Hi, we want to add a robotic lawn mower to our garden range: four wheels, with the big wheels in plain view and a clean white body like a small car. It's for owners of lawns up to 2,000 m² who won't lay a boundary wire, so it has to find its own way and cut the whole lawn every two days. It should cut at least 200 mm wide, run 1.5 hours on a charge and climb a 35% slope. Owners set the cutting height from their phone, anywhere from 25 to 55 mm. We expect to sell 20,000 a year at a middle price, so cost matters, but it mustn't feel cheap.

It lives outdoors all season, so IP55. One person has to carry it and it has to get through narrow garden passages: no more than 16 kg, 630 mm long, 560 wide and 330 high. It must notice a knock from any side. The blades must stop within two seconds when someone lifts it or hits the stop button, and we'll certify to IEC 60335-2-107. The dock is a separate project and already fixed: two sprung fingers, 34 mm apart, come up under the nose and give 25.2 V at up to 2 A.

A plastics moulder will build it for us under contract, and will buy in motors and electronics. The budget covers one mould per part, no duplicates, and final assembly is by hand, with hand tools and small bench presses.

# The design

**What the lawn and the slope ask for**

At 0.47 m/s and 220 mm of cut, the mower covers 0.47 × 0.22 × 3,600 = 372 m² an hour. If overlap and turns cost a third, that is 250 m², so 2,000 m² takes 8 hours of mowing. Each 1.5 hour run needs about 3.5 hours on the dock, so the lawn takes about 27 hours.

I budget 14.5 kg, or 142 N. A 35% slope pulls back with 47 N, and grass adds about 13 N of rolling drag. The worst wheel load is a drop off a kerb while turning: half the weight on one wheel, three times over, is 210 N upward, with 130 N sideways at the ground.

**Four driven wheels that steer by skidding**

Two driven wheels with two castors would be cheaper. They would carry about half the weight and need a grip of 60/67 = 0.9 on the slope, which grass doesn't give. Four driven wheels need 60/134 = 0.45. Steered wheels would need knuckles and room to swing, so the wheels stay fixed and each has its own motor.

Climbing takes 60 N × 0.1 m / 4 = 1.5 N m a wheel. Turning on the spot at a friction of 0.6 takes 0.6 × 142 × 0.1425 / (4 × 0.222) = 13.7 N, or 1.4 N m. The sum of 2.9 N m is just inside the gearmotor's rated 3 N m, with 5 N m at peak. A longer wheelbase would raise the turning torque. At 285 mm, the front and rear motors stand 243 mm apart, which leaves room for the deck's dome of 232 mm.

**Keeping kerb loads out of the gearbox**

A wheel carried by the gearbox's own 10 mm shaft, 82 mm out from the flange, would bend it with 210 × 0.082 + 13 = 30 N m, or 308 MPa. So a separate stainless 303 shaft runs in two 6001 bearings, 24 mm apart, in a die-cast aluminium housing. The gearbox drives it through a hexagon of 8 mm. At the root of its outer hexagon the shaft sees about 157 MPa in bending, and the wheel screw's pull adds about 60. Annealed 303 yields at about 190, so the bar is cold-drawn, which yields at about 400. The outer bearing takes about 1,000 N, under half its static rating.

All four drives and wheels are identical, so one rim mould makes 80,000 a year. The rim is glass-filled polypropylene moulded over a sintered steel insert. An EPDM tyre is stretched over twelve keys on it.

**A deck that can climb off its own nut**

Three free-swinging razor blades sit on a 180 mm disc, driven directly at 2,700 rpm. A rigid bar would carry far more energy into a stone. Each blade weighs about 2.5 g, pulls on its pivot with about 19 N, and folds back when it hits something.

Braked only by its own voltage, which has almost gone by then, the motor would still turn at up to 200 rpm after two seconds. So a spring-applied brake of 0.4 N m sits on its rear end and grips right down to standstill. Disc, blades and rotor have an inertia of about 0.0006 kg m². Sliding at 0.3 N m, the brake stops them from 2,700 rpm, or 283 rad/s, in 0.0006 × 283 / 0.3 = 0.57 s. A coil holds it off with 2 W while the blades run, and the stop button or a lift cuts that current.

The motor stands in a cup that passes through the tub's floor, which keeps the mower low. The cup slides on two 8 mm rods, and a Tr8 × 2 screw sets its height. The thread's lead angle of 5° is below its friction angle of about 9°, so it holds without power.

Bolted to the nut, the deck would jam on every hump with the mower's weight on it. Instead it only rests there, and ramped guards lift it. The bushes are 62 mm apart between centres. An upward push at the guard's farthest corner, 162 mm out, gives 2 × 0.15 × 162 / 62 = 0.78. That is below 1, so an upward push alone doesn't cock the deck. The ramps also push it sideways, far below the bushes. That has to be worked out and tested, and the ramps made flatter if it sticks. A rubber bellows closes the gap between cup and tub.

The shield's skirt ends 3 mm below the blades. Combs front and rear and the side guards reach 10.5 mm below them.

**A dry tub under a loose shell**

The main electronics sit in one tub with a screwed lid. A silicone cord 5.3 mm high is squeezed into a 4 mm groove under fourteen screws. A membrane vent evens out the pressure.

A bumper across the nose would feel only frontal knocks. The whole shell therefore floats on four rubber posts and moves up to 4.5 mm. A magnet on it hangs over a three-axis Hall sensor inside the lid. The posts stand on sleeves that slide up 8 mm, so lifting the shell is felt too. An ultrasonic sensor in the floor covers lifting by the tub or wheels.

The wheels stand outside the shell, though, and a knock on a tyre doesn't move it. Before release the shell needs slim, detachable bars round them, which will cross the view of the wheels and must fit, play included, into the (560 − 508) / 2 = 26 mm a side that the permitted width leaves.

**Finding the way, and the power for it**

Satellite positioning with correction data replaces the wire. The antenna sits high on the lift tower, under the plastic lid and roof, though the lift motor behind it hides a little of the sky. A camera and a ranging sensor look ahead from the nose.

The dock's 25.2 V is the full voltage of six lithium cells in series. Two rows give 21.6 V × 6 Ah = 130 Wh, which lasts 1.7 hours at an estimated 77 W.

The blade motor's lead has a loop for the full travel. The shell's four leads end in M12 plugs, each fitting only its own socket.

**What each process asks of the shape**

- Tub, tower, shield, guards and rims are injection moulded in PP-GF30, with walls mostly of 2.5 to 3 mm and about 1° of draft. Four slides form the tub's drive pads.
- The shell is ASA, which keeps its white in sunlight. The gloss trim is PC, apart from the nose piece in PP, and the cutting disc is PA6-GF30.
- Bearing housings and disc hub are die-cast, then machined where they fit. Wheel shafts are turned, milled and broached.
- Blades, battery strap and charging contacts are stamped. Tyres, bellows and seals are moulded in rubber, and the hatch gasket is die-cut.
- Thread-forming screws go into cored holes, which suits hand screwdrivers. Joints that are undone often get metal threads.

Motors, bearings, rods, battery, camera, antenna, vision computer, switches and connectors are bought.

**Building it and getting back in**

The motor cup is built onto the tower, and both drop over the rods, which already stand in the tub. Drive units are built aside and screwed in from outside. Boards, seal and lid follow, then the battery from below. The shell is plugged in, set down and screwed from underneath, and its nose piece follows. Shield, disc, guards and wheels come next, and the bars round the wheels, once drawn, last.

Blades change with one screw each. A wheel comes off with its cap prised out and one M6 screw undone; its future bar must come off first. The battery leaves through its own hatch, and its plugs come out with it.

**Check against the brief**

- Wheels in plain view: met as drawn, but the bars will cross them. Is that acceptable to you?
- No boundary wire: sensors provided for; positioning near walls and trees to be tested.
- Lawn in two days: met by calculation, about 27 hours, except for a strip along walls.
- Cutting width: met, 220 mm.
- Cutting height: met, 20 to 60 mm. At 55 mm the deck has only 5 mm left to ride up, and at 60 none. The vision computer's radio takes the setting from a phone.
- 1.5 hours: 1.7 by calculation with a new, full pack, but 0.8 × 130 / 77 = 1.35 once it has aged to 80%. It needs cells of 3.5 Ah instead of 3, for nearly 1.6; mean power to be tested.
- 35% slope: climbing torque met, 1.5 of 3 N m. Turning there takes 2.9 on an assumed friction, so motor heat is to be tested, as is grip on wet grass; if it slips, the tread must be deeper.
- Size: met, about 562 mm long over the tail grip, 508 wide over the hub caps, 291 high. The bars may bring the width up to the permitted 560.
- Mass: 14.5 kg budgeted, to be weighed.
- Knock from any side: provided for on the shell, sensitivity to be tested; not yet met at the wheels. How the bars fasten to the shell, clear the tyres through its 4.5 mm of play and still come off for a wheel has to be worked out, and the model doesn't have them yet.
- Blade stop: met by calculation, with 0.57 s of braking, which leaves 1.4 s to sense a lift and let the brake go. To be timed before release.
- IP55 and IEC 60335-2-107: to be tested. The main switch must be a sealed type, and the keypad board, open from below, coated.
- Dock: spacing met, contacts 34 mm apart under the nose. Whether the fingers reach them, 61 mm up, has to be checked on the dock's drawing. The charging diode's drop leaves the pack slightly short of full.
- One mould per part: met, if the tyre's mould has several cavities, since 14 mm of rubber cures for minutes.
- Hand assembly: met, with a press for the bearings and a hot tool for the inserts.
- Price: not costed; quotes are needed before release.

Two more points stay open. The blades end 144 mm inside the mower's widest point, so a strip along walls stays uncut. The bars will widen it by up to 26 mm. You asked for the whole lawn, so may we leave this strip for owners to trim by hand? There is no suspension, so on rough ground one wheel can hang free. The wheel diagonally opposite then carries little, so on the slope the other two need up to 60 × 0.1 / 2 = 3 N m each, the motor's whole rating. If they stall in tests, one axle must rock.

design.py (build123d, millimetres) builds the pieces and their assembly, and ends with product, the parts list, where each made piece names the folder of its shop programs. Its other words: bodies: what moves as one, the first standing still; joins: how the copies of a body hold; joints: a tree, each at 0 in the pose drawn; after: joints that move first; holds_by: the pair that keeps a setting, or hand, or load; stops: copies that meet at the end of a range; couples: gears, screws, belts and cables; rolls: how it runs on the floor; cables: drawn only; order: each copy with the way it comes from, and how far; show: about six seconds of the product at work; slack: loose by nature, but captive; along: threaded on before the wire is fixed; slings: cloth or cord fast to two bodies; yearly: how many are made in a year; spec: the ratings, loads, sizes and flows of such a product; drives: what moves each axis; tools: tool points with their payload. Part 1 of 3:

FILE: design.py
"""Four-wheeled, skid-steered robotic lawn mower. The nose points to -y; the origin lies on the ground between the wheels."""

import math
from functools import cache

from build123d import *


# ---------------------------------------------------------------- sizes
WALL, THIN, DRAFT = 3, 2.5, 1
PILOT_3, PILOT_4, CLEAR_3, CLEAR_4, CLEAR_6 = 2.3, 3.1, 3.4, 4.5, 6.6  # for thread-forming screws 2.9 and 3.9, and M3 to M6
INSERT_4, INSERT_6 = 5, 7
GASKET, GASKET_FITTED = 1.5, 1.25
FOAM, FOAM_FITTED = 3, 2
CORD, CORD_GROOVE = 1.5, 1.15  # O-rings, and the depth of their seats
BOARD = 1.6

# Wheels; z runs outward along the axle from the middle of the tyre
WHEEL_D, TYRE_W, TRACK, WHEELBASE = 200, 56, 444, 285
AXLE_Z = WHEEL_D / 2
CORNERS = [(side, end * WHEELBASE / 2) for end in (-1, 1) for side in (1, -1)]  # front left, front right, rear left, rear right
RIM_R, RIM_BORE_R, RIM_HALF, RIM_PARTING, BEAD = 86, 83, 27, 8, 1.8
SPOKES, SPOKE_FACE, TYRE_KEYS, TREAD_ROWS, TREAD_DEPTH = 6, 24, 12, 32, 3
TREAD_BAND = (-9, 10)  # between the outer walls of the two grooves that run round
TREAD_W, GROOVE_ROUND, GROOVE_ACROSS = 51, 2, 3
CAP_D, CAP_SEAT, CAP_LEG_R, CAP_HOOK_Z, CAP_BARB, CAP_RAMP = 32, 23, 15, RIM_PARTING - WALL, 0.8, 0.35
HEX, HEX_LENGTH, INSERT_D, INSERT_NECK, INSERT_NECK_L = 10, 20, 18, 15, 5
WHEEL_NAMES = ["front left wheel", "front right wheel", "rear left wheel", "rear right wheel"]

# Drive unit; z runs outward from the gearmotor's flange
DRIVE_X, DRIVE_D, GEARBOX_L, DRIVE_L = 140, 42, 50, 110
FLANGE, FLANGE_R, FLANGE_T, DRIVE_PCD, DRIVE_PILOT = 52, 6, 4, 56, 30
DRIVE_SCREWS = [(DRIVE_PCD / 2 * math.cos(a), DRIVE_PCD / 2 * math.sin(a)) for a in map(math.radians, (45, 135, 225, 315))]
GEAR_SHAFT, GEAR_HEX, GEAR_HEX_Z = 10, 8, (4.5, 17)  # the gearbox's shaft ends in a hexagon, whose flanks bear 40 MPa at 5 N m
HOUSING_T, HOUSING_L, HOUSING_NOSE = 5, 68, 58
BEARING_D, BEARING_OD, BEARING_W, BEARING_Z = 12, 28, 8, (26, 50)  # 6001-2RS
SEAL_OD, SEAL_W = 22, 7
SHAFT_GROOVE, BORE_GROOVE = (11.5, 1.1), (29.4, 1.3)  # DIN 471 and DIN 472: diameter, width
SHAFT_SEAT_D, SHAFT_FREE_D = BEARING_D + 0.01, BEARING_D - 0.04  # m5 under the bearings, and a slip fit elsewhere
SHAFT_HEAD_D, SHAFT_START = 16, 5
SHAFT_SOCKET, SHAFT_SOCKET_Z, SHAFT_PILOT, SHAFT_PILOT_Z = GEAR_HEX + 0.06, 18, 8.2, 21  # hexagon socket, and the hole that it is broached from
END_TAPPED, END_DRILLED, END_CENTRE = 17, 20, 6.8  # M6 in the wheel end
HEX_Z = TRACK / 2 - DRIVE_X + RIM_PARTING - HEX_LENGTH
SHAFT_END = HEX_Z + HEX_LENGTH - 0.5
PAD_L, PAD_BORE, PAD_DRAFT = 16, DRIVE_D + 0.8, 0.5
DRIVE_CORD, DRIVE_CORD_GROOVE = 2, 1.55  # O-ring between flange and tub

# Shell. Each row of the cage holds the skirt, belt, shoulder edge, shoulder root and roof edge, from the nose round to the tail.
# Over the rear wheel the belt rises to form the eyebrow.
TAIL_Y, TAIL_Z, TAIL_LEAN = 236, 276, 20


def on_tail(x, z, proud=0):
    return (x, TAIL_Y + proud + (TAIL_Z - z) * math.tan(math.radians(TAIL_LEAN)), z)


CAGE = [
    ((0, -259, 80), (0, -257, 135), (0, -254, 175), (0, -246, 184), (0, -205, 269)),
    ((48, -258, 80), (46, -256, 135), (44, -253, 175), (36, -245, 184), (27, -204, 269)),
    ((97, -253, 80), (93, -252, 135), (88, -248, 175), (65, -239, 188), (52, -197, 269)),
    ((131, -245, 80), (130, -241, 136), (125, -233, 176), (88, -225, 203), (74, -188, 269)),
    ((147, -237, 80), (146, -229, 139), (144, -213, 182), (98, -212, 211), (85, -178, 270)),
    ((151, -234, 80), (150, -225, 140), (148, -208, 184), (105, -198, 215), (91, -170, 271)),
    ((153, -229, 80), (152, -220, 141), (151, -202, 187), (111, -182, 217), (96, -159, 272)),
    ((170, -176, 80), (168, -173, 151), (166, -165, 206), (120, -150, 219), (104, -128, 275)),
    ((182, -91, 80), (180, -96, 166), (178, -101, 218), (132, -75, 224), (114, -59, 283)),
    ((181, 0, 80), (179, -8, 172), (174, -15, 217), (142, 11, 226), (120, 11, 287)),
    ((179, 62, 80), (175, 62, 163), (165, 68, 214), (148, 74, 224), (122, 72, 286)),
    ((176, 108, 80), (172, 108, 168), (155, 112, 210), (148, 116, 222), (122, 116, 283)),
    ((174, 145, 80), (168, 143, 201), (152, 147, 213), (145, 150, 227), (122, 150, 280)),
    ((172, 192, 80), (167, 192, 211), (148, 188, 221), (139, 185, 236), (121, 183, 277)),
    ((169, 242, 80), (165, 238, 193), (145, 226, 210), (136, 220, 229), (118, 210, 276)),
    *[((wide, 281 + bow, 80), on_tail(max(wide - 3, 0), 165, bow - 1), on_tail((wide + high) / 2, 196, bow), on_tail((wide + 2 * high) / 3, 216, bow), on_tail(high, 276, bow))
      for wide, high, bow in ((140, 106, 2), (108, 84, 6), (56, 44, 8), (0, 0, 9))]]  # the tail, which a flat cuts for the grip
BLENDS = ((20, 0.2), (4, 0.25), (11, 0.6))  # rounds at the belt, shoulder edge and shoulder root: length, and most share of a band
ROOF = [(-270, 257, 5), (-175, 274, 5), (-80, 286, 5), (15, 291, 4), (110, 287, 3), (205, 279, 2), (300, 270, 2)]  # y, height, crown over 100
ROOF_EDGE = 6
CREASE = [(63, -155, -0.3), (76, -85, 0.8), (85, -12, 1), (89, 55, 0.8), (86, 128, -0.3)]  # x, y, depth
NOTCH = [(-115, 60, 0), (-73, 111, 10), (73, 111, 10), (115, 60, 0)]  # x, z, radius
SILL = [(-300, 80, 0), (-196, 80, 6), (-160, 187, 12), (-47, 189, 6), (-26, 160, 20), (-4, 80, 6), (50, 80, 6), (66, 135, 60), (120, 175, 70),
        (228, 175, 40), (262, 142, 20), (320, 142, 0)]  # lower edge with both wheel arches: y, z, radius
SEAM_Z, SEAM_GAP = 184, 0.5
SEAM = [(90, SEAM_Z, 14), (124, 216, 60), (198, 310, 0)]
SEAM_TABS = [(side * x, y) for side in (1, -1) for x, y in ((163, -8), (158, 62))]
RECESS, RECESS_ARCS = ((-101, 125, 63, 270.4, 42), (97, -83, 22, 238, 37)), 9  # parabolas for its upper and lower edge: first and last y, crest, and run for a fall of 1
SLOT_W, SLOT_H, SLOT_Z, SLOT_BACK, SLOT_BEAD = 164, 24, 244, -183, 1.5
WINDOW_Y, WINDOW_R, WINDOW_T = -208, 190, 2
RANGING_SCREWS, APERTURE = [(-66, 0), (66, 0)], (46, 12, 3)
RANGING_Y, RANGING_PINS, RANGING_PIN, COVER_T = WINDOW_Y + 4.3, [(-18, 0), (18, 0)], 2, 2  # the board's face, 0.7 from sensor to window
SENSOR, SENSOR_EYES, SENSOR_EYE, BARRIER_SQUEEZE = (6.4, 3, 1.6), [(-2, 0), (2, 0)], 2.6, 0.2  # VL53L7CX
SENSOR_RISE = 2  # above the slot's middle, so that its field clears the bezel's lower lip
CAMERA_D, CAMERA_Z, GLASS_Y, GLASS_D, CAMERA_Y = 27, 214, -223, 14, -212
LENS_CORE, LENS_THREAD, LENS_NUT, CAMERA_BACK = 11.5, 8.5, 2, 2.5  # M12 x 0.5 lens mount
REBATE, RIM_LAP, BOND = 1.2, 2, 0.1
STRIP_W, STRIP_L, STRIP_Y, STRIP_R, STRIP_PROUD = 216, 62, 189, 14, 0.8
STRIP_EARS = [(side * x, STRIP_Y + end * (STRIP_L / 2 + 5)) for end, x in ((-1, 70), (1, 55)) for side in (1, -1)]
STRIP_EAR_Z, KEYPAD_Z = 265, 268
KEYS = [(side * x, w, l) for side in (1, -1) for x, w, l in ((63, 22, 34), (91, 15, 44))]  # x, width, length
KEY_SWITCH_H, KEY_GAP = 4.3, 0.3  # sealed switch B3S-1000, and the gap under each key's stem
RANGING_BOARD, KEYPAD_BOARD = (44, 11, 3), (STRIP_W - 10, STRIP_L - 7, 10)
KEYPAD_SCREWS = [(x, end * 22) for x in (-72, 0, 72) for end in (1, -1)]
TAIL = Plane(on_tail(0, 216), x_dir=(-1, 0, 0), z_dir=(0, math.cos(math.radians(TAIL_LEAN)), math.sin(math.radians(TAIL_LEAN))))
GRIP_W, GRIP_H, GRIP_Y, GRIP_OUT, GRIP_SLOPE, BROW_W, BROW_OUT = 210, 54, -9, 36, 12, 46, 15
GRIP_SCREWS = [(side * 72, y) for side in (1, -1) for y in (-21, 4)]
STOP_D, STOP_HOLE, STOP_TRAVEL, POD_OUT = 40, 22.3, 3, 29.5
STOP_FACE, STOP_WINDOW = Plane((0, 32, 18)).rotated((-45, 0, 0)), (15, 26, 32, 8)  # on the grip, facing up; the shell's opening under it: y, width, height, radius
MAIN_SWITCH, SWITCH_HOLE, SWITCH_TRAVEL = (-38, 35), 16.2, 2.5
RAIN_PINS, RAIN_DAM_X = [(29, 22), (39, 22)], 47  # their heads lie 4.3 apart, in a well 5 deep between the stop's pod and the dam
NOSE_Y, NOSE_R, NOSE_Z, NOSE_LIP_Z, NOSE_TOP, NOSE_RAKE, NOSE_GAP = -257, 800, 82, 105, 109.5, 15, 0.8
NOSE_SCREWS, NOSE_SEAT_Z, KNOCK_TRAVEL = [(-72, -225), (72, -225)], 138, 4.5

# Tub and lid
TUB_W, TUB_L, TUB_R, TUB_Y, FLOOR_Z, RIM_Z = 247, 442, 30, 27.5, 68, 150
TUB_FRONT, TUB_BACK = TUB_Y - TUB_L / 2, TUB_Y + TUB_L / 2
GROOVE_W, GROOVE_H, LIP, MAIN_SEAL_H = 4.8, 4, 7.4, 5.3
LID_SCREWS = ([(side * (TUB_W / 2 + 10), y) for side in (1, -1) for y in (-99, -33, 33, 99)] + [(x, TUB_FRONT - 10) for x in (-85, 0, 85)]
              + [(-122, 246.5), (0, TUB_BACK + 10), (122, 246.5)])
LID_BOSS, LID_GUSSET_L, LID_GUSSET_H = 10, 16, 22  # each screw bears on a boss, which a gusset ties to the lid's wall
POSTS = [(side * x, y) for x, y in ((128.5, -198.5), (143, 198)) for side in (1, -1)]
POST_D, POST_H, POST_SLEEVE_D, POST_GUIDE, SHELL_LIFT = 20, 20, 10, 10, 8  # each post stands on a sleeve, which slides up in the tub when the shell is lifted
DECK_R, DECK_TOP_R, DECK_Z, COLLAR_R, COLLAR_Z = 113, 96, 88, 47, 101
PACK, PACK_Z = (135, 50, 75), 78
PACK_PADS, PACK_PAD = [(-52, 0), (52, 0)], 25
PACK_SOCKETS, PACK_PLUG_Z, PACK_PLUG_L, PACK_WINDOW = [(-12, 9, 18), (12, -10, 14)], 84, 16, (72, 38, 4)  # power and signal: x, y, width. Both plugs pass the window with the pack
PACK_PLUG_GRIP = 0.04
BAY_W, BAY_L, BAY_Y, BAY_TOP, LEDGE_W = PACK[0] + 4, PACK[1] + 4, 200, PACK_Z + PACK[2] + FOAM_FITTED, 184
STRAP_SCREWS, STRAP_L, STRAP_W, STRAP_T = [(-81, 0), (81, 0)], 180, 18, 1.21
HATCH_W, HATCH_L, HATCH_R, HATCH_BOSS = 220, 86, 20, 8
HATCH_SCREWS = [(side * 101, end * 17) for side in (1, -1) for end in (1, -1)] + [(0, -35.5), (0, 35.5)]
MAIN_W, MAIN_L, MAIN_Y, MAIN_Z = 210, 110, -131, 128
MAIN_SCREWS = [(x, y) for x in (-98, 0, 98) for y in (-47, 48)]
VISION_SCREWS, STANDOFF = [(x, y) for x in (-29, 29) for y in (-24.5, 24.5)], 20
CONTACT_X, CONTACT_Y, CONTACT_PITCH, CONTACT_W, CONTACT_T = 17, -179, 14, 14, 1.21
CONTACT_FOOT, CONTACT_ANGLE, CONTACT_BEND = 28, 30, 2.5
CONTACT_RUNS = [(1, 10), (-1, 8), (-1, 10), (1, 4)]  # ramp, face, ramp and toe: the way of the bend before it, and its length
CONTACT_HOLES, CONTACT_HOLE, HEAD_CORD, HEAD_GROOVE, SPRING_WASHER = [(8, 0), (8 + CONTACT_PITCH, 0)], 4.2, 1, 0.76, 0.5
SPEAKER_D, SPEAKER_Y, SPEAKER_Z, SPEAKER_RING, SPEAKER_SCREWS = 32, 136, 79, 26, [(-22, 0), (22, 0)]
LID_Z, DOME_Z, TURRET_Z = 182, 226, 264
BULKHEADS, BULKHEAD_HOLE, VENT = {"camera": (70, -165), "ranging": (-70, -165), "keypad": (60, 128), "tail": (-60, 128)}, 16.2, (0, 128)  # M12 sockets for the shell's leads
ELBOW_THREAD, ELBOW_Z, ELBOW_ARM = 8.5, 26, 29  # their angled plugs
GROUND_SENSOR, GROUND_SENSOR_L, GLAND_HOLE = (0, -157), 36, 12.3
KNOCK_SENSOR, LIFT_SENSOR, SHELL_MAGNET_Z, SHELL_MAGNET_SIZE = (0, -54), (0, 32), DOME_Z + 3, (12, 6)  # a magnet hangs over each: 0.3 mT a mm sideways, and 6 mT that fall to 3 when lifted
SOCKETS = {"battery": (66, 46), "charge": (9.5, 45), "positioning": (23, 47), "home": (36, 47), "lift": (49, 47), "blade": (-55, 47), "keypad": (68, 12), "stop": (-66, 12),
           "battery signal": (-66, 20.5), "speaker": (-54, -14), "vision": (-54, 0), "ranging": (-70, -4), "ground": (-16, 47),
           "front left wheel": (92, -10), "front right wheel": (-92, -10), "rear left wheel": (84, 40), "rear right wheel": (-84, 40)}  # on the main board
GNSS_SOCKET, ANTENNA_SOCKET, KEYPAD_SOCKET, RANGING_SOCKET = (15, -43), (-33, 13), (63, -10.5), (10, 0)

# Cutter, with heights at the top of its travel
CUT_HIGH, CUT_LOW, CUT_SET = 60, 20, 50
CUT_R, BLADE_L, BLADE_W, BLADE_T, BLADE_PIVOT_R, BLADES = 110, 35, 18, 0.61, 82, 3
BLADE_HOLE, BLADE_BEVEL = 7, 20
CUP_R, CUP_Z, CUP_TOP = 44, 87, 170
CUFF, CUFF_STOP, BELLOWS_T, FOLDS, TIE_W = 9, 1.6, 1, 4, 4.8  # the bellows is of 50 Shore A, so that the deck's weight folds it
BELLOWS_Z = (DECK_Z + WALL, CUP_TOP - CUFF_STOP + CUT_SET - CUT_HIGH)
CUFF_R = (COLLAR_R + WALL - 0.3, CUP_R + 1.1)
TIE_R = [r + BELLOWS_T - 0.1 for r in CUFF_R]
ROD_D, ROD_X, ROD_Z, ROD_L = 8, 74, 91, 125
ROD_FLOAT, ROD_END_PLAY = 0.4, 0.4
SLEEVE_Z, BUSH_D, BUSH_L, BUSH_FLANGE_D, BUSH_FLANGE = (142, 208), 12, 8, 16, 2
HOOD_BORE = 19.6  # the carriage's sleeves rise into two hoods on the tower
LEAD_Y, LEAD, LIFT_SCREWS = 70, 2, [(-8.5, 0), (8.5, 0)]
NUT_D, NUT_FLATS, NUT_FLANGE, NUT_L, NUT_SEAT_Z = 22, 10.2, 3.5, 15, 183
FLOAT = CUT_HIGH - CUT_LOW  # the carriage only rests on the nut, and rides up off it over a hump
NUT_WAY_Z = NUT_SEAT_Z - NUT_FLANGE - FLOAT
THRUST_D, THRUST_OD, THRUST_W, THRUST_Z, THRUST_PLAY = 5, 16, 5, 93, 0.02  # bearing 625, on which the lead screw stands
TOWER_W, TOWER_L, TOWER_Y, TOWER_Z, TOWER_TOP = 180, 162, 12, 100, 194
TOWER_SCREWS = [(side * 97, end * 30) for side in (1, -1) for end in (1, -1)]
GNSS_D, GNSS_Y, GNSS_Z = 110, -10, 202
GNSS_SCREWS = [(side * 34, end * 34) for side in (1, -1) for end in (1, -1)]
HOME, HOME_Z, HOME_MAGNET_SIZE, HOME_SCREWS = (-52, 34), TOWER_TOP - WALL - 2, (6, 3), [(-68, 44), (-52, 44)]
BLADE_MOTOR_D, BLADE_MOTOR_L, BLADE_MOTOR_PILOT, BLADE_MOTOR_RING, MOTOR_SHAFT, MOTOR_FLAT = 60, 65, 26, 52, 8, 3
BRAKE_D, BRAKE_L = 38, 28  # spring-applied, on the blade motor's rear end
BLADE_MOTOR_SCREWS = [(22, 0), (0, 22), (-22, 0), (0, -22)]
SHIELD_R, SHIELD_RIM_Z, SHIELD_SCREWS = 122, 64, [(side * 26, end * 26) for side in (1, -1) for end in (1, -1)]
SHIELD_SKIRT_Z, COMB_TEETH, COMB_PITCH, COMB_REACH = CUT_HIGH - 3, 20, 10, 13  # the skirt ends 3 under the blades; a comb stands ahead of them and one behind
GUARD_X, GUARD_W, GUARD_L, GUARD_Z, GUARD_SCREWS = 119, 38, 170, 49.5, [(10.5, -42), (10.5, 42)]
GUARD_RAMP, GUARD_RISE, WING_L = 15, 10, 120
HUB_Z, HUB_SPIGOT, HUB_T, HUB_L, HUB_SET_Z, HUB_SCREWS = 70, 14, 6, 16, 11, [(side * 11.5, end * 11.5) for side in (1, -1) for end in (1, -1)]
DISC_R, DISC_Z = 90, CUT_HIGH + 1.5


def polar(r, count, start=0):
    return [(r * math.cos(a), r * math.sin(a)) for a in (math.radians(start + 360 * k / count) for k in range(count))]


def shifted(spots, x=0, y=0):
    return [(u + x, v + y) for u, v in spots]


BLADE_PIVOTS = polar(BLADE_PIVOT_R, BLADES)


# ---------------------------------------------------------------- sketches and features
def rounded(w, l, r, x=0, y=0):
    with BuildSketch() as sketch:
        with Locations((x, y)):
            RectangleRounded(w, l, r) if r else Rectangle(w, l)
    return sketch.sketch


def circles(spots, d):
    with BuildSketch() as sketch:
        with Locations(*spots):
            Circle(d / 2)
    return sketch.sketch


def outline(corners):
    """A polygon of (u, v) or (u, v, radius)."""
    with BuildSketch() as sketch:
        make_face(Wire.make_polygon([c[:2] for c in corners]).edges())
        for c in corners:
            if c[2:] and c[2]:
                fillet(sketch.vertices().sort_by_distance(c[:2])[0], c[2])
    face = sketch.face()
    return face if face.normal_at().Z > 0 else -face


def grown(sketch, by):
    return Face(sketch.face().outer_wire().offset_2d(by))


def prism(sketch, z0, z1, draft=0, plane=Plane.XY):
    """The sketch stands at z0 and runs to z1, narrowing by the draft."""
    solids = []
    for face in sketch.faces():
        face = face if face.normal_at().Z > 0 else -face
        solid = Solid.extrude_taper(face, (0, 0, abs(z1 - z0)), draft) if draft else Solid.extrude(face, (0, 0, abs(z1 - z0)))
        solids.append((solid if z1 > z0 else solid.mirror(Plane.XY)).moved(plane.location * Pos(0, 0, z0)))
    return solids[0] if len(solids) == 1 else Compound(solids)


def pad(sketch, z0, z1, draft=0, plane=Plane.XY, edge=0, mode=Mode.ADD):
    """Extrudes with draft; edge rounds the far end."""
    solid = prism(sketch, z0, z1, draft, plane)
    if edge:
        ends = [s.faces().sort_by(Axis(plane.origin, plane.z_dir))[-1 if z1 > z0 else 0] for s in solid.solids()]
        solid = Compound([s.fillet(edge, end.edges()) for s, end in zip(solid.solids(), ends)])
    add(solid.solids(), mode=mode)


def pocket(sketch, z0, z1, draft=0, plane=Plane.XY, edge=0):
    pad(sketch, z0, z1, draft, plane, edge, Mode.SUBTRACT)


def pilots(spots, d, z0, z1, plane=Plane.XY):
    """Cored holes for thread-forming screws: drafted from z0, and d across at half their depth."""
    pocket(circles(spots, d + 0.01 * abs(z1 - z0)), z0, z1, 0.6, plane)


def spun(profile):
    """A profile of (r, z) or (r, z, radius) revolved about Z."""
    return Solid.revolve(Plane.XZ * outline(profile), 360, Axis.Z)


def rib(a, b, z0, z1, t=2):
    """A drafted rib from a to b, rooted at z0."""
    way = Vector(*b) - Vector(*a)
    pad(rounded(way.length, t, 0), z0, z1, 0.5, Plane((Vector(*a) + Vector(*b)) / 2, x_dir=way, z_dir=(0, 0, 1)))


def gusset(root, tip, z0, z1, t=2.4):
    """A triangular rib on a face at z0, which rises to z1 at its root."""
    way, slim = Vector(*tip) - Vector(*root), t - abs(z1 - z0) * math.tan(math.radians(1.2))
    plane = Plane(Vector(*root), x_dir=way, z_dir=(0, 0, 1))
    ends = [Wire.make_polygon([(0, -w / 2, z), (l, -w / 2, z), (l, w / 2, z), (0, w / 2, z)]) for l, w, z in ((way.length, t, z0), (1.5, slim, z1))]
    add(Solid.make_loft(ends, True).moved(plane.location))


# ---------------------------------------------------------------- the skin
FRONT = Plane.XZ  # sketched in x and z; it looks forward, so depths are -y


@cache
def flanks(inset):
    """The body's sides, lofted through rings of the cage and moved in by inset."""
    half = [[Vector(p) for p in row] for row in CAGE]
    rows = half[::-1] + [[Vector(-p.X, p.Y, p.Z) for p in row] for row in half[1:-1]]
    level = lambda a, b, z: a + (b - a) * ((z - a.Z) / (b.Z - a.Z))
    lines = []
    for before, row, after in zip(rows[-1:] + rows, rows, rows[1:] + rows):
        moved = []
        for j, p in enumerate(row):
            along = (p - before[j]).normalized() + (after[j] - p).normalized()
            below, above = (along.cross(row[i + 1] - row[i]).normalized() for i in (max(j - 1, 0), min(j, len(row) - 2)))
            moved.append(p + (below + above) * (inset / (1 + below.dot(above))))
        line = [level(*moved[:2], 60 - inset)]
        for a, p, b, (blend, share) in zip(moved, moved[1:], moved[2:], BLENDS):
            reach = min(blend, share * (a - p).length, share * (b - p).length)
            start, end = p + (a - p).normalized() * reach, p + (b - p).normalized() * reach
            line += [start, (start + end) / 4 + p / 2, end]
        lines.append(line + [level(*moved[-2:], 305)])
    rings = [Wire([Edge.make_bspline(points, list(range(len(points) + 1)), 3, periodic=True)]) for points in zip(*lines)]
    straights = [Shell.make_loft(rings[k:k + 2], True).face() for k in range(0, len(rings), 3)]
    rounds = [Shell.make_loft(rings[k:k + 3]).face() for k in range(1, len(rings) - 2, 3)]
    return Solid(Shell(straights + rounds + [Face(rings[0]), Face(rings[-1])])).fix()


@cache
def roof(inset):
    """All that lies under the crowned roof."""
    arcs = [Edge.make_three_point_arc((-200, y, z - inset - 4 * crown), (0, y, z - inset), (200, y, z - inset - 4 * crown)) for y, z, crown in ROOF]
    return Solid.make_loft([Wire([a, *Wire.make_polygon([a @ 1, (200, (a @ 0).Y, 30), (-200, (a @ 0).Y, 30), a @ 0], close=False).edges()]) for a in arcs])


def roof_height(x, y):
    return max(point.Z for point, _ in roof(0).find_intersection_points(Axis((x, y, 0), (0, 0, 1))))


@cache
def skin(inset):
    body = (flanks(inset) & roof(inset)).solid().split(TAIL.offset(-inset), Keep.BOTTOM)
    return body if inset else body.fillet(ROOF_EDGE, body.faces().sort_by(Axis.Z)[-1].edges())


def crease():
    """The step that fades in and out along the roof's left side."""
    return Solid.make_loft([Wire.make_polygon([(x, y, roof_height(x, y) - deep), (x + 15, y, roof_height(x + 15, y) - deep + 1.5), (x + 15, y, 300), (x - 12, y, 300)])
                            for x, y, deep in CREASE])


def below_sill():
    """All that lies under the shell's lower edge, in the wheel arches and in the nose's notch."""
    arches = prism(outline([*SILL, (SILL[-1][0], 20), (SILL[0][0], 20)]), -260, 260, plane=Plane.YZ)
    return arches.fuse(prism(outline(NOTCH), 225, 290, plane=FRONT)).solid()


@cache
def hollow_skin():
    return skin(0).cut(skin(WALL)).cut(below_sill())


def behind_seam(gap=0):
    corners = [(-100, SEAM_Z, 0), *SEAM, (340, SEAM[-1][1], 0), (340, 10, 0), (-100, 10, 0)]
    return prism(outline([(y + 0.4 * gap, z - gap, r) for y, z, r in corners]), -270, 270, plane=Plane.YZ)


def recess_outline():
    steps = [k / RECESS_ARCS for k in (0, 0.5, *range(1, RECESS_ARCS + 1))]
    edges = [[(y, z - ((y - crest) / run) ** 2) for y in (first + (last - first) * t for t in steps)] for first, last, crest, z, run in RECESS]
    with BuildSketch() as sketch:
        with BuildLine():
            for edge, next_edge in (edges, edges[::-1]):
                arc = ThreePointArc(*edge[:3])
                for point in edge[3:]:
                    arc = TangentArc(arc @ 1, point, tangent=arc % 1)
                Line(edge[-1], next_edge[0])
        make_face()
        fillet([sketch.vertices().sort_by_distance(edge[k])[0] for edge in edges for k in (0, -1)], 6)
    return sketch.sketch


def slot_outline(less=0):
    return rounded(SLOT_W - 2 * less, SLOT_H - 2 * less, SLOT_H / 2 - 1 - less, y=SLOT_Z)


def camera_outline():
    return circles([(0, CAMERA_Z)], CAMERA_D)


# outline, its plane, and the depths between which each opening passes the wall
OPENINGS = {"recess": (recess_outline, Plane.YZ, 150, 92), "slot": (slot_outline, FRONT, 232, -SLOT_BACK), "camera": (camera_outline, FRONT, 242, 216)}


def plug(name, less, short=0):
    """A drafted prism through one of the openings, less than its outline all round."""
    sketch, plane, outer, inner = OPENINGS[name]
    return prism(grown(sketch(), -less), outer, inner + short, 0.7, plane)


def lap(name, more, inset):
    """What lies within an opening's outline and outside the skin at that inset."""
    sketch, plane, outer, inner = OPENINGS[name]
    return prism(grown(sketch(), more) if more else sketch(), outer + 2, inner, 0, plane).cut(flanks(inset))


def seat(name):
    """The opening and rebate in which a bezel is bonded."""
    return lap(name, 0.2, REBATE).fuse(plug(name, RIM_LAP - BOND))


def hanging_bosses(spots, d, z, bore, within):
    """Cored bosses that hang from the inside of the shell down to z."""
    posts = [spun([(bore / 2, z), (d / 2, z), (d / 2 + 1.4, z + 130), (bore / 2 - min(bore / 4, 1.3), z + 130), (bore / 2, z + 10)]) for _ in spots]
    return [(post.moved(Pos(*spot)) & within).solid() for post, spot in zip(posts, spots)]


def strip_outline(more=0):
    return rounded(STRIP_W + 2 * more, STRIP_L + 2 * more, STRIP_R + more, y=STRIP_Y)


# ---------------------------------------------------------------- shell and trim
def make_main_shell():
    with BuildPart() as shell:
        add(hollow_skin())
        add(behind_seam(), mode=Mode.SUBTRACT)
        add([crease(), crease().mirror(Plane.YZ)], mode=Mode.SUBTRACT)
        add([seat("recess"), seat("recess").mirror(Plane.YZ), seat("slot"), seat("camera")], mode=Mode.SUBTRACT)
        pocket(strip_outline(0.4), 260, 300)
        add(hanging_bosses(POSTS[:2], 13, RIM_Z + POST_H, INSERT_6, skin(2)))
        add(hanging_bosses(SEAM_TABS, 8, SEAM_Z - SEAM_GAP, PILOT_4, skin(2)))
        add(hanging_bosses(STRIP_EARS[:2], 6.5, STRIP_EAR_Z, PILOT_3, skin(2)))
        for x, y in NOSE_SCREWS:  # ribs that tie the nose insert's bosses to the nose
            add(prism(rounded(THIN, 30, 0, x, y - 20), 200, NOSE_SEAT_Z + 4, 0.5) & skin(2))
        add(hanging_bosses(NOSE_SCREWS, 13, NOSE_SEAT_Z, INSERT_6, skin(2)))
        add(hanging_bosses([KNOCK_SENSOR, LIFT_SENSOR], 15.5, SHELL_MAGNET_Z, SHELL_MAGNET_SIZE[0] + BOND, skin(2)))  # hold the sensors' magnets
    return shell.part


def tail_holes():
    """Level holes through the leaning tail, wide enough for what passes square to it."""
    def hole(spot, sketch):
        x, y, z = TAIL.from_local_coords((*spot, -WALL / 2))
        return prism(sketch.moved(Pos(x, z)), 10 - y, -10 - y, plane=FRONT)

    rounds = [hole(spot, circles([(0, 0)], d)) for spots, d in ((GRIP_SCREWS, 5), ([MAIN_SWITCH], SWITCH_HOLE + 0.3), (RAIN_PINS, 4)) for spot in spots]
    return [*rounds, hole((0, STOP_WINDOW[0]), rounded(*STOP_WINDOW[1:]))]


def make_rear_shell():
    with BuildPart() as shell:
        add(hollow_skin())
        for x, y in SEAM_TABS:
            tab = prism(rounded(40, 16, 7, x + math.copysign(12, x), y), SEAM_Z + 1, SEAM_Z - SEAM_GAP - WALL, DRAFT)
            add(tab & skin(2))
        add(behind_seam(SEAM_GAP), mode=Mode.INTERSECT)
        pocket(circles(SEAM_TABS, CLEAR_4), SEAM_Z - 6, SEAM_Z)
        pocket(strip_outline(0.4), 260, 300)
        add(tail_holes(), mode=Mode.SUBTRACT)
        add(hanging_bosses(POSTS[2:], 13, RIM_Z + POST_H, INSERT_6, skin(2)))
        add(hanging_bosses(STRIP_EARS[2:], 6.5, STRIP_EAR_Z, PILOT_3, skin(2)))
    return shell.part


RECESS_FLOOR = Plane((107, 10, 250), z_dir=(1, -0.06, 0.25))


def make_left_insert():
    def trough(wall):
        solid = plug("recess", RIM_LAP + wall).split(RECESS_FLOOR.offset(wall))
        return solid.fillet(2.8 - wall, solid.faces().sort_by(Axis.X)[0].edges())

    with BuildPart() as insert:
        add(trough(0))
        add(lap("recess", 0, REBATE - BOND))
        add(flanks(-0.2), mode=Mode.INTERSECT)
        add(trough(2), mode=Mode.SUBTRACT)
    return insert.part


def make_right_insert():
    with BuildPart() as insert:
        add(make_left_insert())
        mirror(about=Plane.YZ, mode=Mode.REPLACE)
    return insert.part


def behind_window(depth):
    return prism(circles([(0, WINDOW_Y + WINDOW_R)], 2 * (WINDOW_R - depth)), SLOT_Z - 20, SLOT_Z + 20)


def make_slot_bezel():
    screws = shifted(RANGING_SCREWS, y=SLOT_Z)
    with BuildPart() as bezel:
        add([plug("slot", RIM_LAP), lap("slot", 0, REBATE - BOND)])
        add(flanks(-SLOT_BEAD), mode=Mode.INTERSECT)
        add(plug("slot", RIM_LAP + 1.7).cut(behind_window(WINDOW_T + BOND)), mode=Mode.SUBTRACT)
        fillet([e for f in bezel.faces().filter_by(GeomType.BSPLINE) if f.normal_at().Y < 0 for e in f.edges()], SLOT_BEAD - 0.3)
        with BuildPart(mode=Mode.SUBTRACT):  # the hollow behind the window's seat, round the board's bosses
            pad(slot_outline(RIM_LAP + 2.5), -SLOT_BACK, 215, DRAFT, FRONT)
            add(behind_window(WINDOW_T + 2), mode=Mode.INTERSECT)
            pocket(circles(screws, 6.8), 200, -SLOT_BACK, DRAFT, FRONT)
        pocket(rounded(*APERTURE, y=SLOT_Z), 212, -SLOT_BACK - 1, plane=FRONT)  # the ranging board lies in here
        pilots(screws, PILOT_3, -SLOT_BACK, -SLOT_BACK + 8.8, plane=FRONT)
    return bezel.part


def make_window():
    with BuildPart() as window:
        pad(slot_outline(RIM_LAP + 2.4), 215, 185, plane=FRONT)
        add(behind_window(0), mode=Mode.INTERSECT)
        add(behind_window(WINDOW_T), mode=Mode.SUBTRACT)
    return window.part


def make_light_barrier():
    """A soft mat between board and window, whose web keeps the sensor's own light from its receiver."""
    (w, l, r), back = RANGING_BOARD, -RANGING_Y
    with BuildPart() as barrier:
        pad(rounded(w - 1, l - 1, r, y=SLOT_Z), back, -WINDOW_Y, DRAFT, FRONT)
        add(behind_window(WINDOW_T - BARRIER_SQUEEZE), mode=Mode.INTERSECT)
        pocket(rounded(SENSOR[0] + 0.5, SENSOR[1] + 0.5, 0, y=SLOT_Z + SENSOR_RISE), back, back + SENSOR[2], DRAFT, FRONT)
        for spots, d in ((shifted(SENSOR_EYES, y=SENSOR_RISE), SENSOR_EYE), (RANGING_PINS, RANGING_PIN)):
            pocket(circles(shifted(spots, y=SLOT_Z), d), back, -WINDOW_Y, plane=FRONT)
    return barrier.part


def make_ranging_cover():
    """Shuts the back of the slot bezel, and holds the board against the window. z = 0 is its bonded face."""
    less, board = RIM_LAP + 0.7, SLOT_BACK - RANGING_Y - BOARD
    with BuildPart() as cover:
        pad(rounded(SLOT_W - 2 * less, SLOT_H - 2 * less, SLOT_H / 2 - 1 - less), 0, -COVER_T, DRAFT)
        for x, y in RANGING_PINS:
            rib((x, y - 4.5), (x, y + 4.5), -1, board, THIN)
        pad(circles(RANGING_PINS, RANGING_PIN), board, board + BOARD + 0.8)
        pad(circles([RANGING_SOCKET], 9), -1, -10, DRAFT)  # the lead is potted in this collar
        pocket(circles([RANGING_SOCKET], 5.2), -10, 0, 0.5)
        pocket(circles(RANGING_SCREWS, CLEAR_3), 0, -COVER_T)
    return cover.part


LENS = Plane((0, GLASS_Y, CAMERA_Z), x_dir=(1, 0, 0), z_dir=(0, -1, 0))


def make_camera_bezel():
    back = GLASS_Y - CAMERA_Y
    with BuildPart() as bezel:
        add([plug("camera", RIM_LAP, 4), lap("camera", 0, REBATE - BOND)])
        add(flanks(-0.2), mode=Mode.INTERSECT)
        pad(circles([(0, 0)], 18.4), -2, back, DRAFT, LENS)
        funnel = [(0, 20), (10, 20), (9.2, 2), (GLASS_D / 2 + BOND, 0), (GLASS_D / 2 + BOND, -1.1), (LENS_CORE / 2, -1.1),
                  (LENS_CORE / 2, back + LENS_THREAD), (6, back + LENS_THREAD), (6, back), (0, back)]
        add(spun(funnel).moved(LENS.location), mode=Mode.SUBTRACT)  # M12 x 0.5 lens mount
    return bezel.part


def key_outlines(more=0):
    return Sketch([rounded(w + 2 * more, l + 2 * more, 5 + more, x, STRIP_Y).face() for x, w, l in KEYS])


def make_top_strip():
    with BuildPart() as strip:
        pad(strip_outline(), STRIP_EAR_Z - THIN, 295, 0.6)
        add(roof(-STRIP_PROUD), mode=Mode.INTERSECT)
        with BuildPart(mode=Mode.SUBTRACT):  # the hollow, round the key collars and the board's bosses
            pad(strip_outline(-2.2), STRIP_EAR_Z - THIN, 294, 0.6)
            add(roof(THIN - STRIP_PROUD), mode=Mode.INTERSECT)
            pocket(key_outlines(3), 294, KEYPAD_Z + 1, 0.6)
            pocket(circles(shifted(KEYPAD_SCREWS, y=STRIP_Y), 7), 294, KEYPAD_Z, 0.6)
        for x, y in STRIP_EARS:
            pad(rounded(10, 10.5, 2, x, y - math.copysign(1, y - STRIP_Y)), STRIP_EAR_Z - THIN, STRIP_EAR_Z, DRAFT)
        pocket(key_outlines(1.2), 294, KEYPAD_Z, 0.6)
        pocket(circles(STRIP_EARS, CLEAR_3), STRIP_EAR_Z - THIN, STRIP_EAR_Z)
        pilots(shifted(KEYPAD_SCREWS, y=STRIP_Y), PILOT_3, KEYPAD_Z, KEYPAD_Z + 9.6)
    return strip.part


def make_key_mat():
    with BuildPart() as mat:
        pad(key_outlines(), KEYPAD_Z, 292, 1.5)
        add(roof(-STRIP_PROUD - 2.5), mode=Mode.INTERSECT)
        fillet([e for f in mat.faces().filter_by(GeomType.BSPLINE) if f.normal_at().Z > 0.9 for e in f.edges()], 1.6)
        pad(rounded(*KEYPAD_BOARD, y=STRIP_Y), KEYPAD_Z, KEYPAD_Z + 1.2)
        with BuildPart(mode=Mode.SUBTRACT):  # each key is hollow, with a stem over its switch
            pad(key_outlines(-1.5), KEYPAD_Z, 291, 1.5)
            add(roof(-STRIP_PROUD), mode=Mode.INTERSECT)
            pocket(circles([(x, STRIP_Y) for x, _, _ in KEYS], 4.5), 292, KEYPAD_Z + KEY_SWITCH_H + KEY_GAP, DRAFT)
        pocket(circles(shifted(KEYPAD_SCREWS, y=STRIP_Y), 7.4), KEYPAD_Z, KEYPAD_Z + 1.2)
    return mat.part


def grip_opening():
    return prism(outline([(-62, -1), (62, -1), (54, GRIP_OUT - 8, 8), (-54, GRIP_OUT - 8, 8)]), -GRIP_Y + 12, -GRIP_Y + GRIP_H / 2 + 4, plane=FRONT)


def stop_pod(wall):
    """The wedge on the grip that turns the stop button upward."""
    return prism(rounded(STOP_D - 2 * wall, 56 - 2 * wall, 6 - wall, y=34), 0, POD_OUT - wall, DRAFT).split(STOP_FACE.offset(-wall), Keep.BOTTOM)


def stop_hole():
    return prism(circles([(0, 0)], STOP_HOLE), 1, -THIN - 1, plane=STOP_FACE)


def make_tail_grip():
    """z points out of the tail, y up its slope. The finger opening."""
    brows = Sketch([rounded(BROW_W, 26, 9, side * ((GRIP_W - BROW_W) / 2 - 3), 37).face() for side in (1, -1)])
    face = Plane((0, GRIP_Y, GRIP_OUT)).rotated((-GRIP_SLOPE, 0, 0))

    def hump(wall):
        solid = prism(rounded(GRIP_W - 2 * wall, GRIP_H - 2 * wall, 14 - wall, y=GRIP_Y), 0, GRIP_OUT + 10, 4).split(face.offset(-wall), Keep.BOTTOM)
        return solid.fillet(9 - wall, solid.faces().sort_by(Axis.Z)[-1].edges())

    with BuildPart() as grip:
        pad(rounded(GRIP_W - 2, 52, 11, y=26), 0, THIN, DRAFT)
        pad(brows, 0, BROW_OUT, 5, edge=5)
        add([hump(0), stop_pod(0)])
        rib((RAIN_DAM_X, GRIP_Y + GRIP_H / 2 - 3), (RAIN_DAM_X, RAIN_PINS[0][1] + 4), 1, 20)
        add([hump(WALL), stop_pod(THIN), stop_hole()], mode=Mode.SUBTRACT)
        pocket(Sketch([grown(f, -THIN) for f in brows.faces()]), 0, BROW_OUT - THIN, 5, edge=5 - THIN)
        add(grip_opening(), mode=Mode.SUBTRACT)
        for x, y in GRIP_SCREWS:
            high = GRIP_OUT - (y - GRIP_Y) * math.tan(math.radians(GRIP_SLOPE))
            pad(circles([(x, y)], 9), high - 1.6, 0, 0.6)
            pilots([(x, y)], PILOT_4, 0, high - 4.5)
        pocket(circles([MAIN_SWITCH], SWITCH_HOLE), 0, THIN)
        pocket(circles(RAIN_PINS, CLEAR_3), 0, THIN)
    return grip.part


def bowed(*profile):
    """A profile of (depth behind the nose, z) or (depth, z, radius), swept along the nose's bow."""
    return spun([(NOSE_R - depth, *rest) for depth, *rest in profile]).moved(Pos(0, NOSE_Y + NOSE_R))


def notch(more=0):
    return prism(grown(outline(NOTCH), more) if more else outline(NOTCH), -TUB_FRONT, 300, plane=FRONT)


def make_nose_insert():
    """A raked face with a round lip between two cheeks. Its floor, ends the shell's travel on the tub."""
    floor, back, half = NOSE_Z + THIN, TUB_FRONT - KNOCK_TRAVEL + 1, 99
    wall = bowed((-5, NOSE_Z - 2), (WALL + 0.5, NOSE_Z - 2), (WALL + 1, NOSE_TOP + 2), (-5, NOSE_TOP + 2))  # where the shell is
    with BuildPart() as nose:
        add(bowed((1.2, NOSE_TOP, 1.5), (0.1, NOSE_TOP - 1.1, 1.5), (0, NOSE_LIP_Z), (NOSE_RAKE, NOSE_Z), (70, NOSE_Z), (70, floor), (NOSE_RAKE + 1.4, floor, 1),
                  (3, NOSE_LIP_Z, 2), (2.9, NOSE_TOP, 0.5)))
        add(bowed((1.5, NOSE_Z), (NOSE_RAKE + 1.5, NOSE_Z), (1.5, NOSE_LIP_Z)) & notch(THIN + 1).cut(notch()))  # the cheeks
        add(notch(THIN), mode=Mode.INTERSECT)
        add(wall.cut(notch(-NOSE_GAP)), mode=Mode.SUBTRACT)
        add(prism(outline([(-half, -270), (half, -270), (half, -228, 10), (80, back, 8), (-80, back, 8), (-half, -228, 10)]), NOSE_Z, NOSE_TOP + 1, DRAFT), mode=Mode.INTERSECT)
        for x in (-48, -16, 16, 48):
            add(prism(rounded(1.8, 54, 0, x, back - 28), floor - 1, floor + 10, 0.5).cut(bowed((-9, NOSE_Z), (NOSE_RAKE + 1.5, NOSE_Z), (1.5, NOSE_LIP_Z), (-9, NOSE_LIP_Z))))
        pad(circles(NOSE_SCREWS, 20), floor - 1, NOSE_SEAT_Z, DRAFT)  # hollow seats under the shell's bosses
        for x, y in NOSE_SCREWS:
            gusset((x, y + 8), (x, back - 1), floor - 1, NOSE_SEAT_Z - 14, 2.2)
        pocket(circles(NOSE_SCREWS, 15), NOSE_Z, NOSE_SEAT_Z - THIN, DRAFT)
        pocket(circles(NOSE_SCREWS, CLEAR_6), NOSE_SEAT_Z - THIN, NOSE_SEAT_Z)
    return nose.part


# ---------------------------------------------------------------- wheels
def tyre_keys(start, taper):
    """Hammer-headed ribs on the barrel's inner half, which keep the tyre from creeping and from sliding off."""
    ends = [rounded(2 * BEAD - less, 5 - less, 0, RIM_R).wire().moved(Pos(0, 0, z)) for z, less in ((start, taper), (RIM_PARTING, 0))]
    head = outline([(RIM_R + r, RIM_PARTING + z) for r, z in ((-BEAD, -1.8), (BEAD, -0.8), (BEAD, 0.8), (-BEAD, 1.8))])
    key = Solid.make_loft(ends, True).fuse(prism(head, -6, 6, plane=Plane.XZ))
    return [key.rotate(Axis.Z, 360 * k / TYRE_KEYS) for k in range(TYRE_KEYS)]


def insert_outline():
    return outline([(x * (1 if k % 4 < 2 else 0.86), y * (1 if k % 4 < 2 else 0.86), 0.5) for k, (x, y) in enumerate(polar(INSERT_D / 2, 24, -7.5))])


def hexagon(across):
    return outline(polar(across / math.sqrt(3), 6))


def make_wheel_insert():
    """Splined outside for the rim that is moulded round it."""
    with BuildPart() as insert:
        pad(insert_outline(), RIM_PARTING - HEX_LENGTH, RIM_PARTING - INSERT_NECK_L)
        pad(circles([(0, 0)], INSERT_NECK), RIM_PARTING - INSERT_NECK_L, RIM_PARTING)
        pocket(hexagon(HEX + 0.1), RIM_PARTING - HEX_LENGTH, RIM_PARTING)
    return insert.part


def make_rim():
    low, seat_z = RIM_PARTING, RIM_PARTING - HEX_LENGTH

    def spoke(less):
        sections = [Wire.make_polygon([(r, -base + less, low), (r, base - less, low), (r, face - less * 0.8, z - less), (r, -face + less * 0.8, z - less)])
                    for r, base, face, z in ((26, 9.5, 6, SPOKE_FACE - 1.5), (RIM_BORE_R + 1.5, 6.5, 4, SPOKE_FACE))]
        return Solid.make_loft(sections, True)

    with BuildPart() as rim:
        with PolarLocations(0, SPOKES):
            add(spoke(0))
        pocket(circles([(0, 0)], 57), low, RIM_HALF, 6)
        add(spun([(31, low), (29.5, 24.5, 3), (23.5, 24.5), (22.5, RIM_HALF, 1), (CAP_D / 2 + 0.4, RIM_HALF, 0.5), (CAP_D / 2 + 0.2, CAP_SEAT), (CAP_LEG_R + 0.2, CAP_SEAT),
                  (CAP_LEG_R, low), (6.5, low), (6.5, seat_z), (11.3, seat_z), (11.6, low - WALL), (16, low - WALL), (16.3, -22), (18, -22),  # labyrinth collar
                  (18.5, 22), (26.8, 22, 1), (28.2, low)]))
        with PolarLocations(0, SPOKES):
            add(spoke(THIN), mode=Mode.SUBTRACT)
        add(spun([(RIM_BORE_R, low), (RIM_BORE_R + 0.2, RIM_HALF - 0.7), (RIM_BORE_R + 0.9, RIM_HALF), (RIM_R - 0.5, RIM_HALF), (RIM_R, RIM_HALF - 0.5), (RIM_R + 0.25, low),
                  (RIM_R - 0.1, -RIM_HALF), (RIM_BORE_R + 0.5, -RIM_HALF)]))
        add(tyre_keys(-RIM_HALF, 0.75))
        for a, b in zip(polar(11, SPOKES, 30), polar(17, SPOKES, 30)):
            rib(a, b, low - 2, seat_z + 1)
        pocket(Sketch([rounded(3.2, 8, 0, side * (CAP_LEG_R - 2.1)).face() for side in (1, -1)]), low, low - WALL)  # the cap's hooks catch here
        pocket(insert_outline(), seat_z, low - INSERT_NECK_L)
        pocket(circles([(0, 0)], INSERT_NECK), low - INSERT_NECK_L, low)
    return rim.part


def make_tyre():
    r, half, tread, (inner, outer), cross = WHEEL_D / 2, TYRE_W / 2, TREAD_W / 2, TREAD_BAND, GROOVE_ACROSS / 2
    carcass, step_low, step_high = r - TREAD_DEPTH - 0.3, 3, 3 + GROOVE_ROUND
    straight = outline([(-cross, -32), (cross, -32), (cross, inner), (18.3, inner), (18.3, inner + GROOVE_ROUND), (-cross, inner + GROOVE_ROUND)])
    stepped = outline([(-cross, 32), (-cross, step_low), (6.7, step_low), (9.7, outer - GROOVE_ROUND), (18.3, outer - GROOVE_ROUND), (18.3, outer), (8.5, outer), (5.5, step_high),
                       (cross, step_high), (cross, 32)])
    row = Plane((0, 0, 0), x_dir=(0, 1, 0), z_dir=(1, 0, 0))
    with BuildPart() as tyre:
        with BuildSketch(Plane.XZ) as section:  # the blocks stand on a carcass whose shoulders run round unbroken
            with BuildLine():
                ThreePointArc((r - 1.2, -tread + 0.5), (r, 0), (r - 1.2, tread - 0.5))
                for side in (1, -1):
                    Polyline((r - 1.2, side * (tread - 0.5)), (carcass, side * (tread - 0.2)), (carcass - 0.3, side * (half - 1.2)))
                    ThreePointArc((carcass - 0.3, side * (half - 1.2)), (r - 8.5, side * half), (RIM_R - 0.2, side * (half - 1.5)))
                Line((RIM_R - 0.2, half - 1.5), (RIM_R - 0.2, -half + 1.5))
            make_face()
            fillet([v for v in section.vertices() if v.X > r - 2 or abs(v.Y) > half - 1.3], 1)
        revolve(axis=Axis.Z)
        with PolarLocations(0, TREAD_ROWS):
            add([prism(groove, r - TREAD_DEPTH, r + 1, plane=row).moved(Pos(0, -7, 0)) for groove in (straight, stepped)], mode=Mode.SUBTRACT)
        add(tyre_keys(-half, 0), mode=Mode.SUBTRACT)
    return tyre.part

def make_hub_cap():
    r, back, hook = CAP_D / 2, CAP_LEG_R - 0.6, CAP_HOOK_Z
    with BuildPart() as cap:
        with BuildSketch(Plane.XZ):
            with BuildLine():
                Polyline((r - 1.8, CAP_SEAT + 3), (r - 1.7, CAP_SEAT), (r, CAP_SEAT), (r - 0.1, CAP_SEAT + 4))
                TangentArc((0, CAP_SEAT + 9), (r - 0.1, CAP_SEAT + 4), tangent=(1, 0))
                Line((0, CAP_SEAT + 9), (0, CAP_SEAT + 7.2))
                TangentArc((0, CAP_SEAT + 7.2), (r - 1.8, CAP_SEAT + 3), tangent=(1, 0))
            make_face()
        revolve(axis=Axis.Z)
        leg = outline([(12.4, CAP_SEAT + 4.5), (13, hook - 3.5), (14.1, hook - 3.5), (back + CAP_BARB, hook - 1), (back + CAP_BARB, hook - CAP_RAMP), (back, hook),
                       (back, CAP_SEAT + 4.2)])  # its barb is ramped both ways, so that the cap can be prised off
        with PolarLocations(0, 2):
            add(prism(leg, -4, 4, plane=Plane.XZ) & prism(rounded(40, 6.6, 0), CAP_SEAT + 5, 0, DRAFT))
    return cap.part


# ---------------------------------------------------------------- wheel drives
def flange_outline():
    return rounded(FLANGE, FLANGE, FLANGE_R)


def housing_body():
    with BuildPart() as housing:
        pad(flange_outline(), 0, HOUSING_T, 2)
        add(spun([(0, 1), (21, 1), (21, HOUSING_T), (19, HOUSING_T + 1.5), (17.6, HOUSING_NOSE - 1.5), (14.3, HOUSING_NOSE + 3), (14, HOUSING_L), (0, HOUSING_L)]))
        for root, tip in zip(polar(16, 4), polar(25, 4)):
            gusset(root, tip, HOUSING_T - 1, 44, 3.6)
        pocket(circles(DRIVE_SCREWS, CLEAR_4 + 0.4), HOUSING_T, 0, 2.5)
    return housing.part


def housing_bore():
    """O-ring seat, pilot for the gearbox, seat of both bearings, and seat of the lip seal."""
    pilot, shoulder = DRIVE_PILOT / 2 + 0.02, BEARING_Z[1] + BEARING_W
    return [(17.1, 0), (17.1, CORD_GROOVE), (pilot, CORD_GROOVE), (pilot, 19), (BEARING_OD / 2, 21), (BEARING_OD / 2, shoulder),
            (SEAL_OD / 2, shoulder), (SEAL_OD / 2, HOUSING_L - 1), (SEAL_OD / 2 + 0.5, HOUSING_L)]


def make_bearing_housing():
    with BuildPart() as housing:
        add(housing_body())
        add(spun([(0, 0), *housing_bore(), (0, HOUSING_L)]), mode=Mode.SUBTRACT)
        pocket(circles([(0, 0)], BORE_GROOVE[0]), BEARING_Z[0] - BORE_GROOVE[1], BEARING_Z[0])
    return housing.part


def shaft_profile():
    """Head, two bearing seats with a relief between them, and the lip seal's track."""
    head, seat, free, (inner, outer) = SHAFT_HEAD_D / 2, SHAFT_SEAT_D / 2, SHAFT_FREE_D / 2, BEARING_Z
    return [(head - 0.5, SHAFT_START), (head, SHAFT_START + 0.5), (head, inner), (seat, inner), (seat, inner + BEARING_W), (free, inner + BEARING_W + 1), (free, outer - 1), (seat, outer),
            (seat, outer + BEARING_W), (free, outer + BEARING_W + 1), (free, SHAFT_END - 1.2), (free - 1.2, SHAFT_END)]


def make_wheel_shaft():
    clip, bore = BEARING_Z[1] + BEARING_W, SHAFT_PILOT / 2
    with BuildPart() as shaft:
        add(spun([(0, SHAFT_START), *shaft_profile(), (0, SHAFT_END)]))
        add(ring(SHAFT_GROOVE[0], SHAFT_HEAD_D, clip, clip + SHAFT_GROOVE[1]), mode=Mode.SUBTRACT)
        with BuildSketch(Plane.XY.offset(HEX_Z)):
            Circle(BEARING_D)
            RegularPolygon(HEX / 2, 6, major_radius=False, mode=Mode.SUBTRACT)
        extrude(amount=HEX_LENGTH, mode=Mode.SUBTRACT)
        add(spun([(0, SHAFT_START), (bore + 0.8, SHAFT_START), (bore, SHAFT_START + 0.8), (bore, SHAFT_PILOT_Z), (0, SHAFT_PILOT_Z + 0.6 * bore)]), mode=Mode.SUBTRACT)
        pocket(hexagon(SHAFT_SOCKET), SHAFT_START, SHAFT_SOCKET_Z)
        tapped = [(0, 0), (END_CENTRE / 2, 0), (3, 0.7), (3, END_TAPPED), (2.5, END_TAPPED), (2.5, END_DRILLED), (0, END_DRILLED + 1.5)]
        add(spun([(r, SHAFT_END - deep) for r, deep in tapped]), mode=Mode.SUBTRACT)
    return shaft.part


def make_bearing_spacer():
    """It lies between the inner rings, so that the second bearing is pressed home without load on any ball."""
    length, bore = BEARING_Z[1] - BEARING_Z[0] - BEARING_W, BEARING_D / 2 + 0.1
    with BuildPart() as spacer:
        add(spun([(bore + 0.16, 0), (SHAFT_HEAD_D / 2 + 0.3, 0), (SHAFT_HEAD_D / 2 + 0.14, length), (bore, length)]))
    return spacer.part


# ---------------------------------------------------------------- tub and lid
def tub_plan(more=0):
    return rounded(TUB_W + 2 * more, TUB_L + 2 * more, TUB_R + more, y=TUB_Y)


def drive_plane(side, y):
    return Plane((side * DRIVE_X, y, AXLE_Z), x_dir=(0, 0, 1), z_dir=(side, 0, 0))


def drive_bore(side, y):
    return prism(circles([(0, 0)], PAD_BORE), -FLANGE_T, -FLANGE_T - PAD_L - 2, PAD_DRAFT, drive_plane(side, y))


def rod_seats():
    """Both rods are shut in between tub and tower. One is located; the other floats along the line between them, so that the carriage cannot bind."""
    slot = rounded(ROD_D + 2 * ROD_FLOAT, ROD_D + 0.1, ROD_D / 2, -ROD_X)
    return Sketch([circles([(ROD_X, 0)], ROD_D + 0.1).face(), slot.face()])


def tub_room():
    room = prism(tub_plan(-WALL), RIM_Z, FLOOR_Z + WALL, DRAFT)
    return room.fillet(2, room.faces().sort_by(Axis.Z)[0].edges())


CONTACT_SCREWS = [(side * CONTACT_X, CONTACT_Y + k * CONTACT_PITCH) for side in (1, -1) for k in (0, 1)]
SPEAKER_HOLES = [(0, SPEAKER_Y), *shifted(polar(7, 6), y=SPEAKER_Y)]
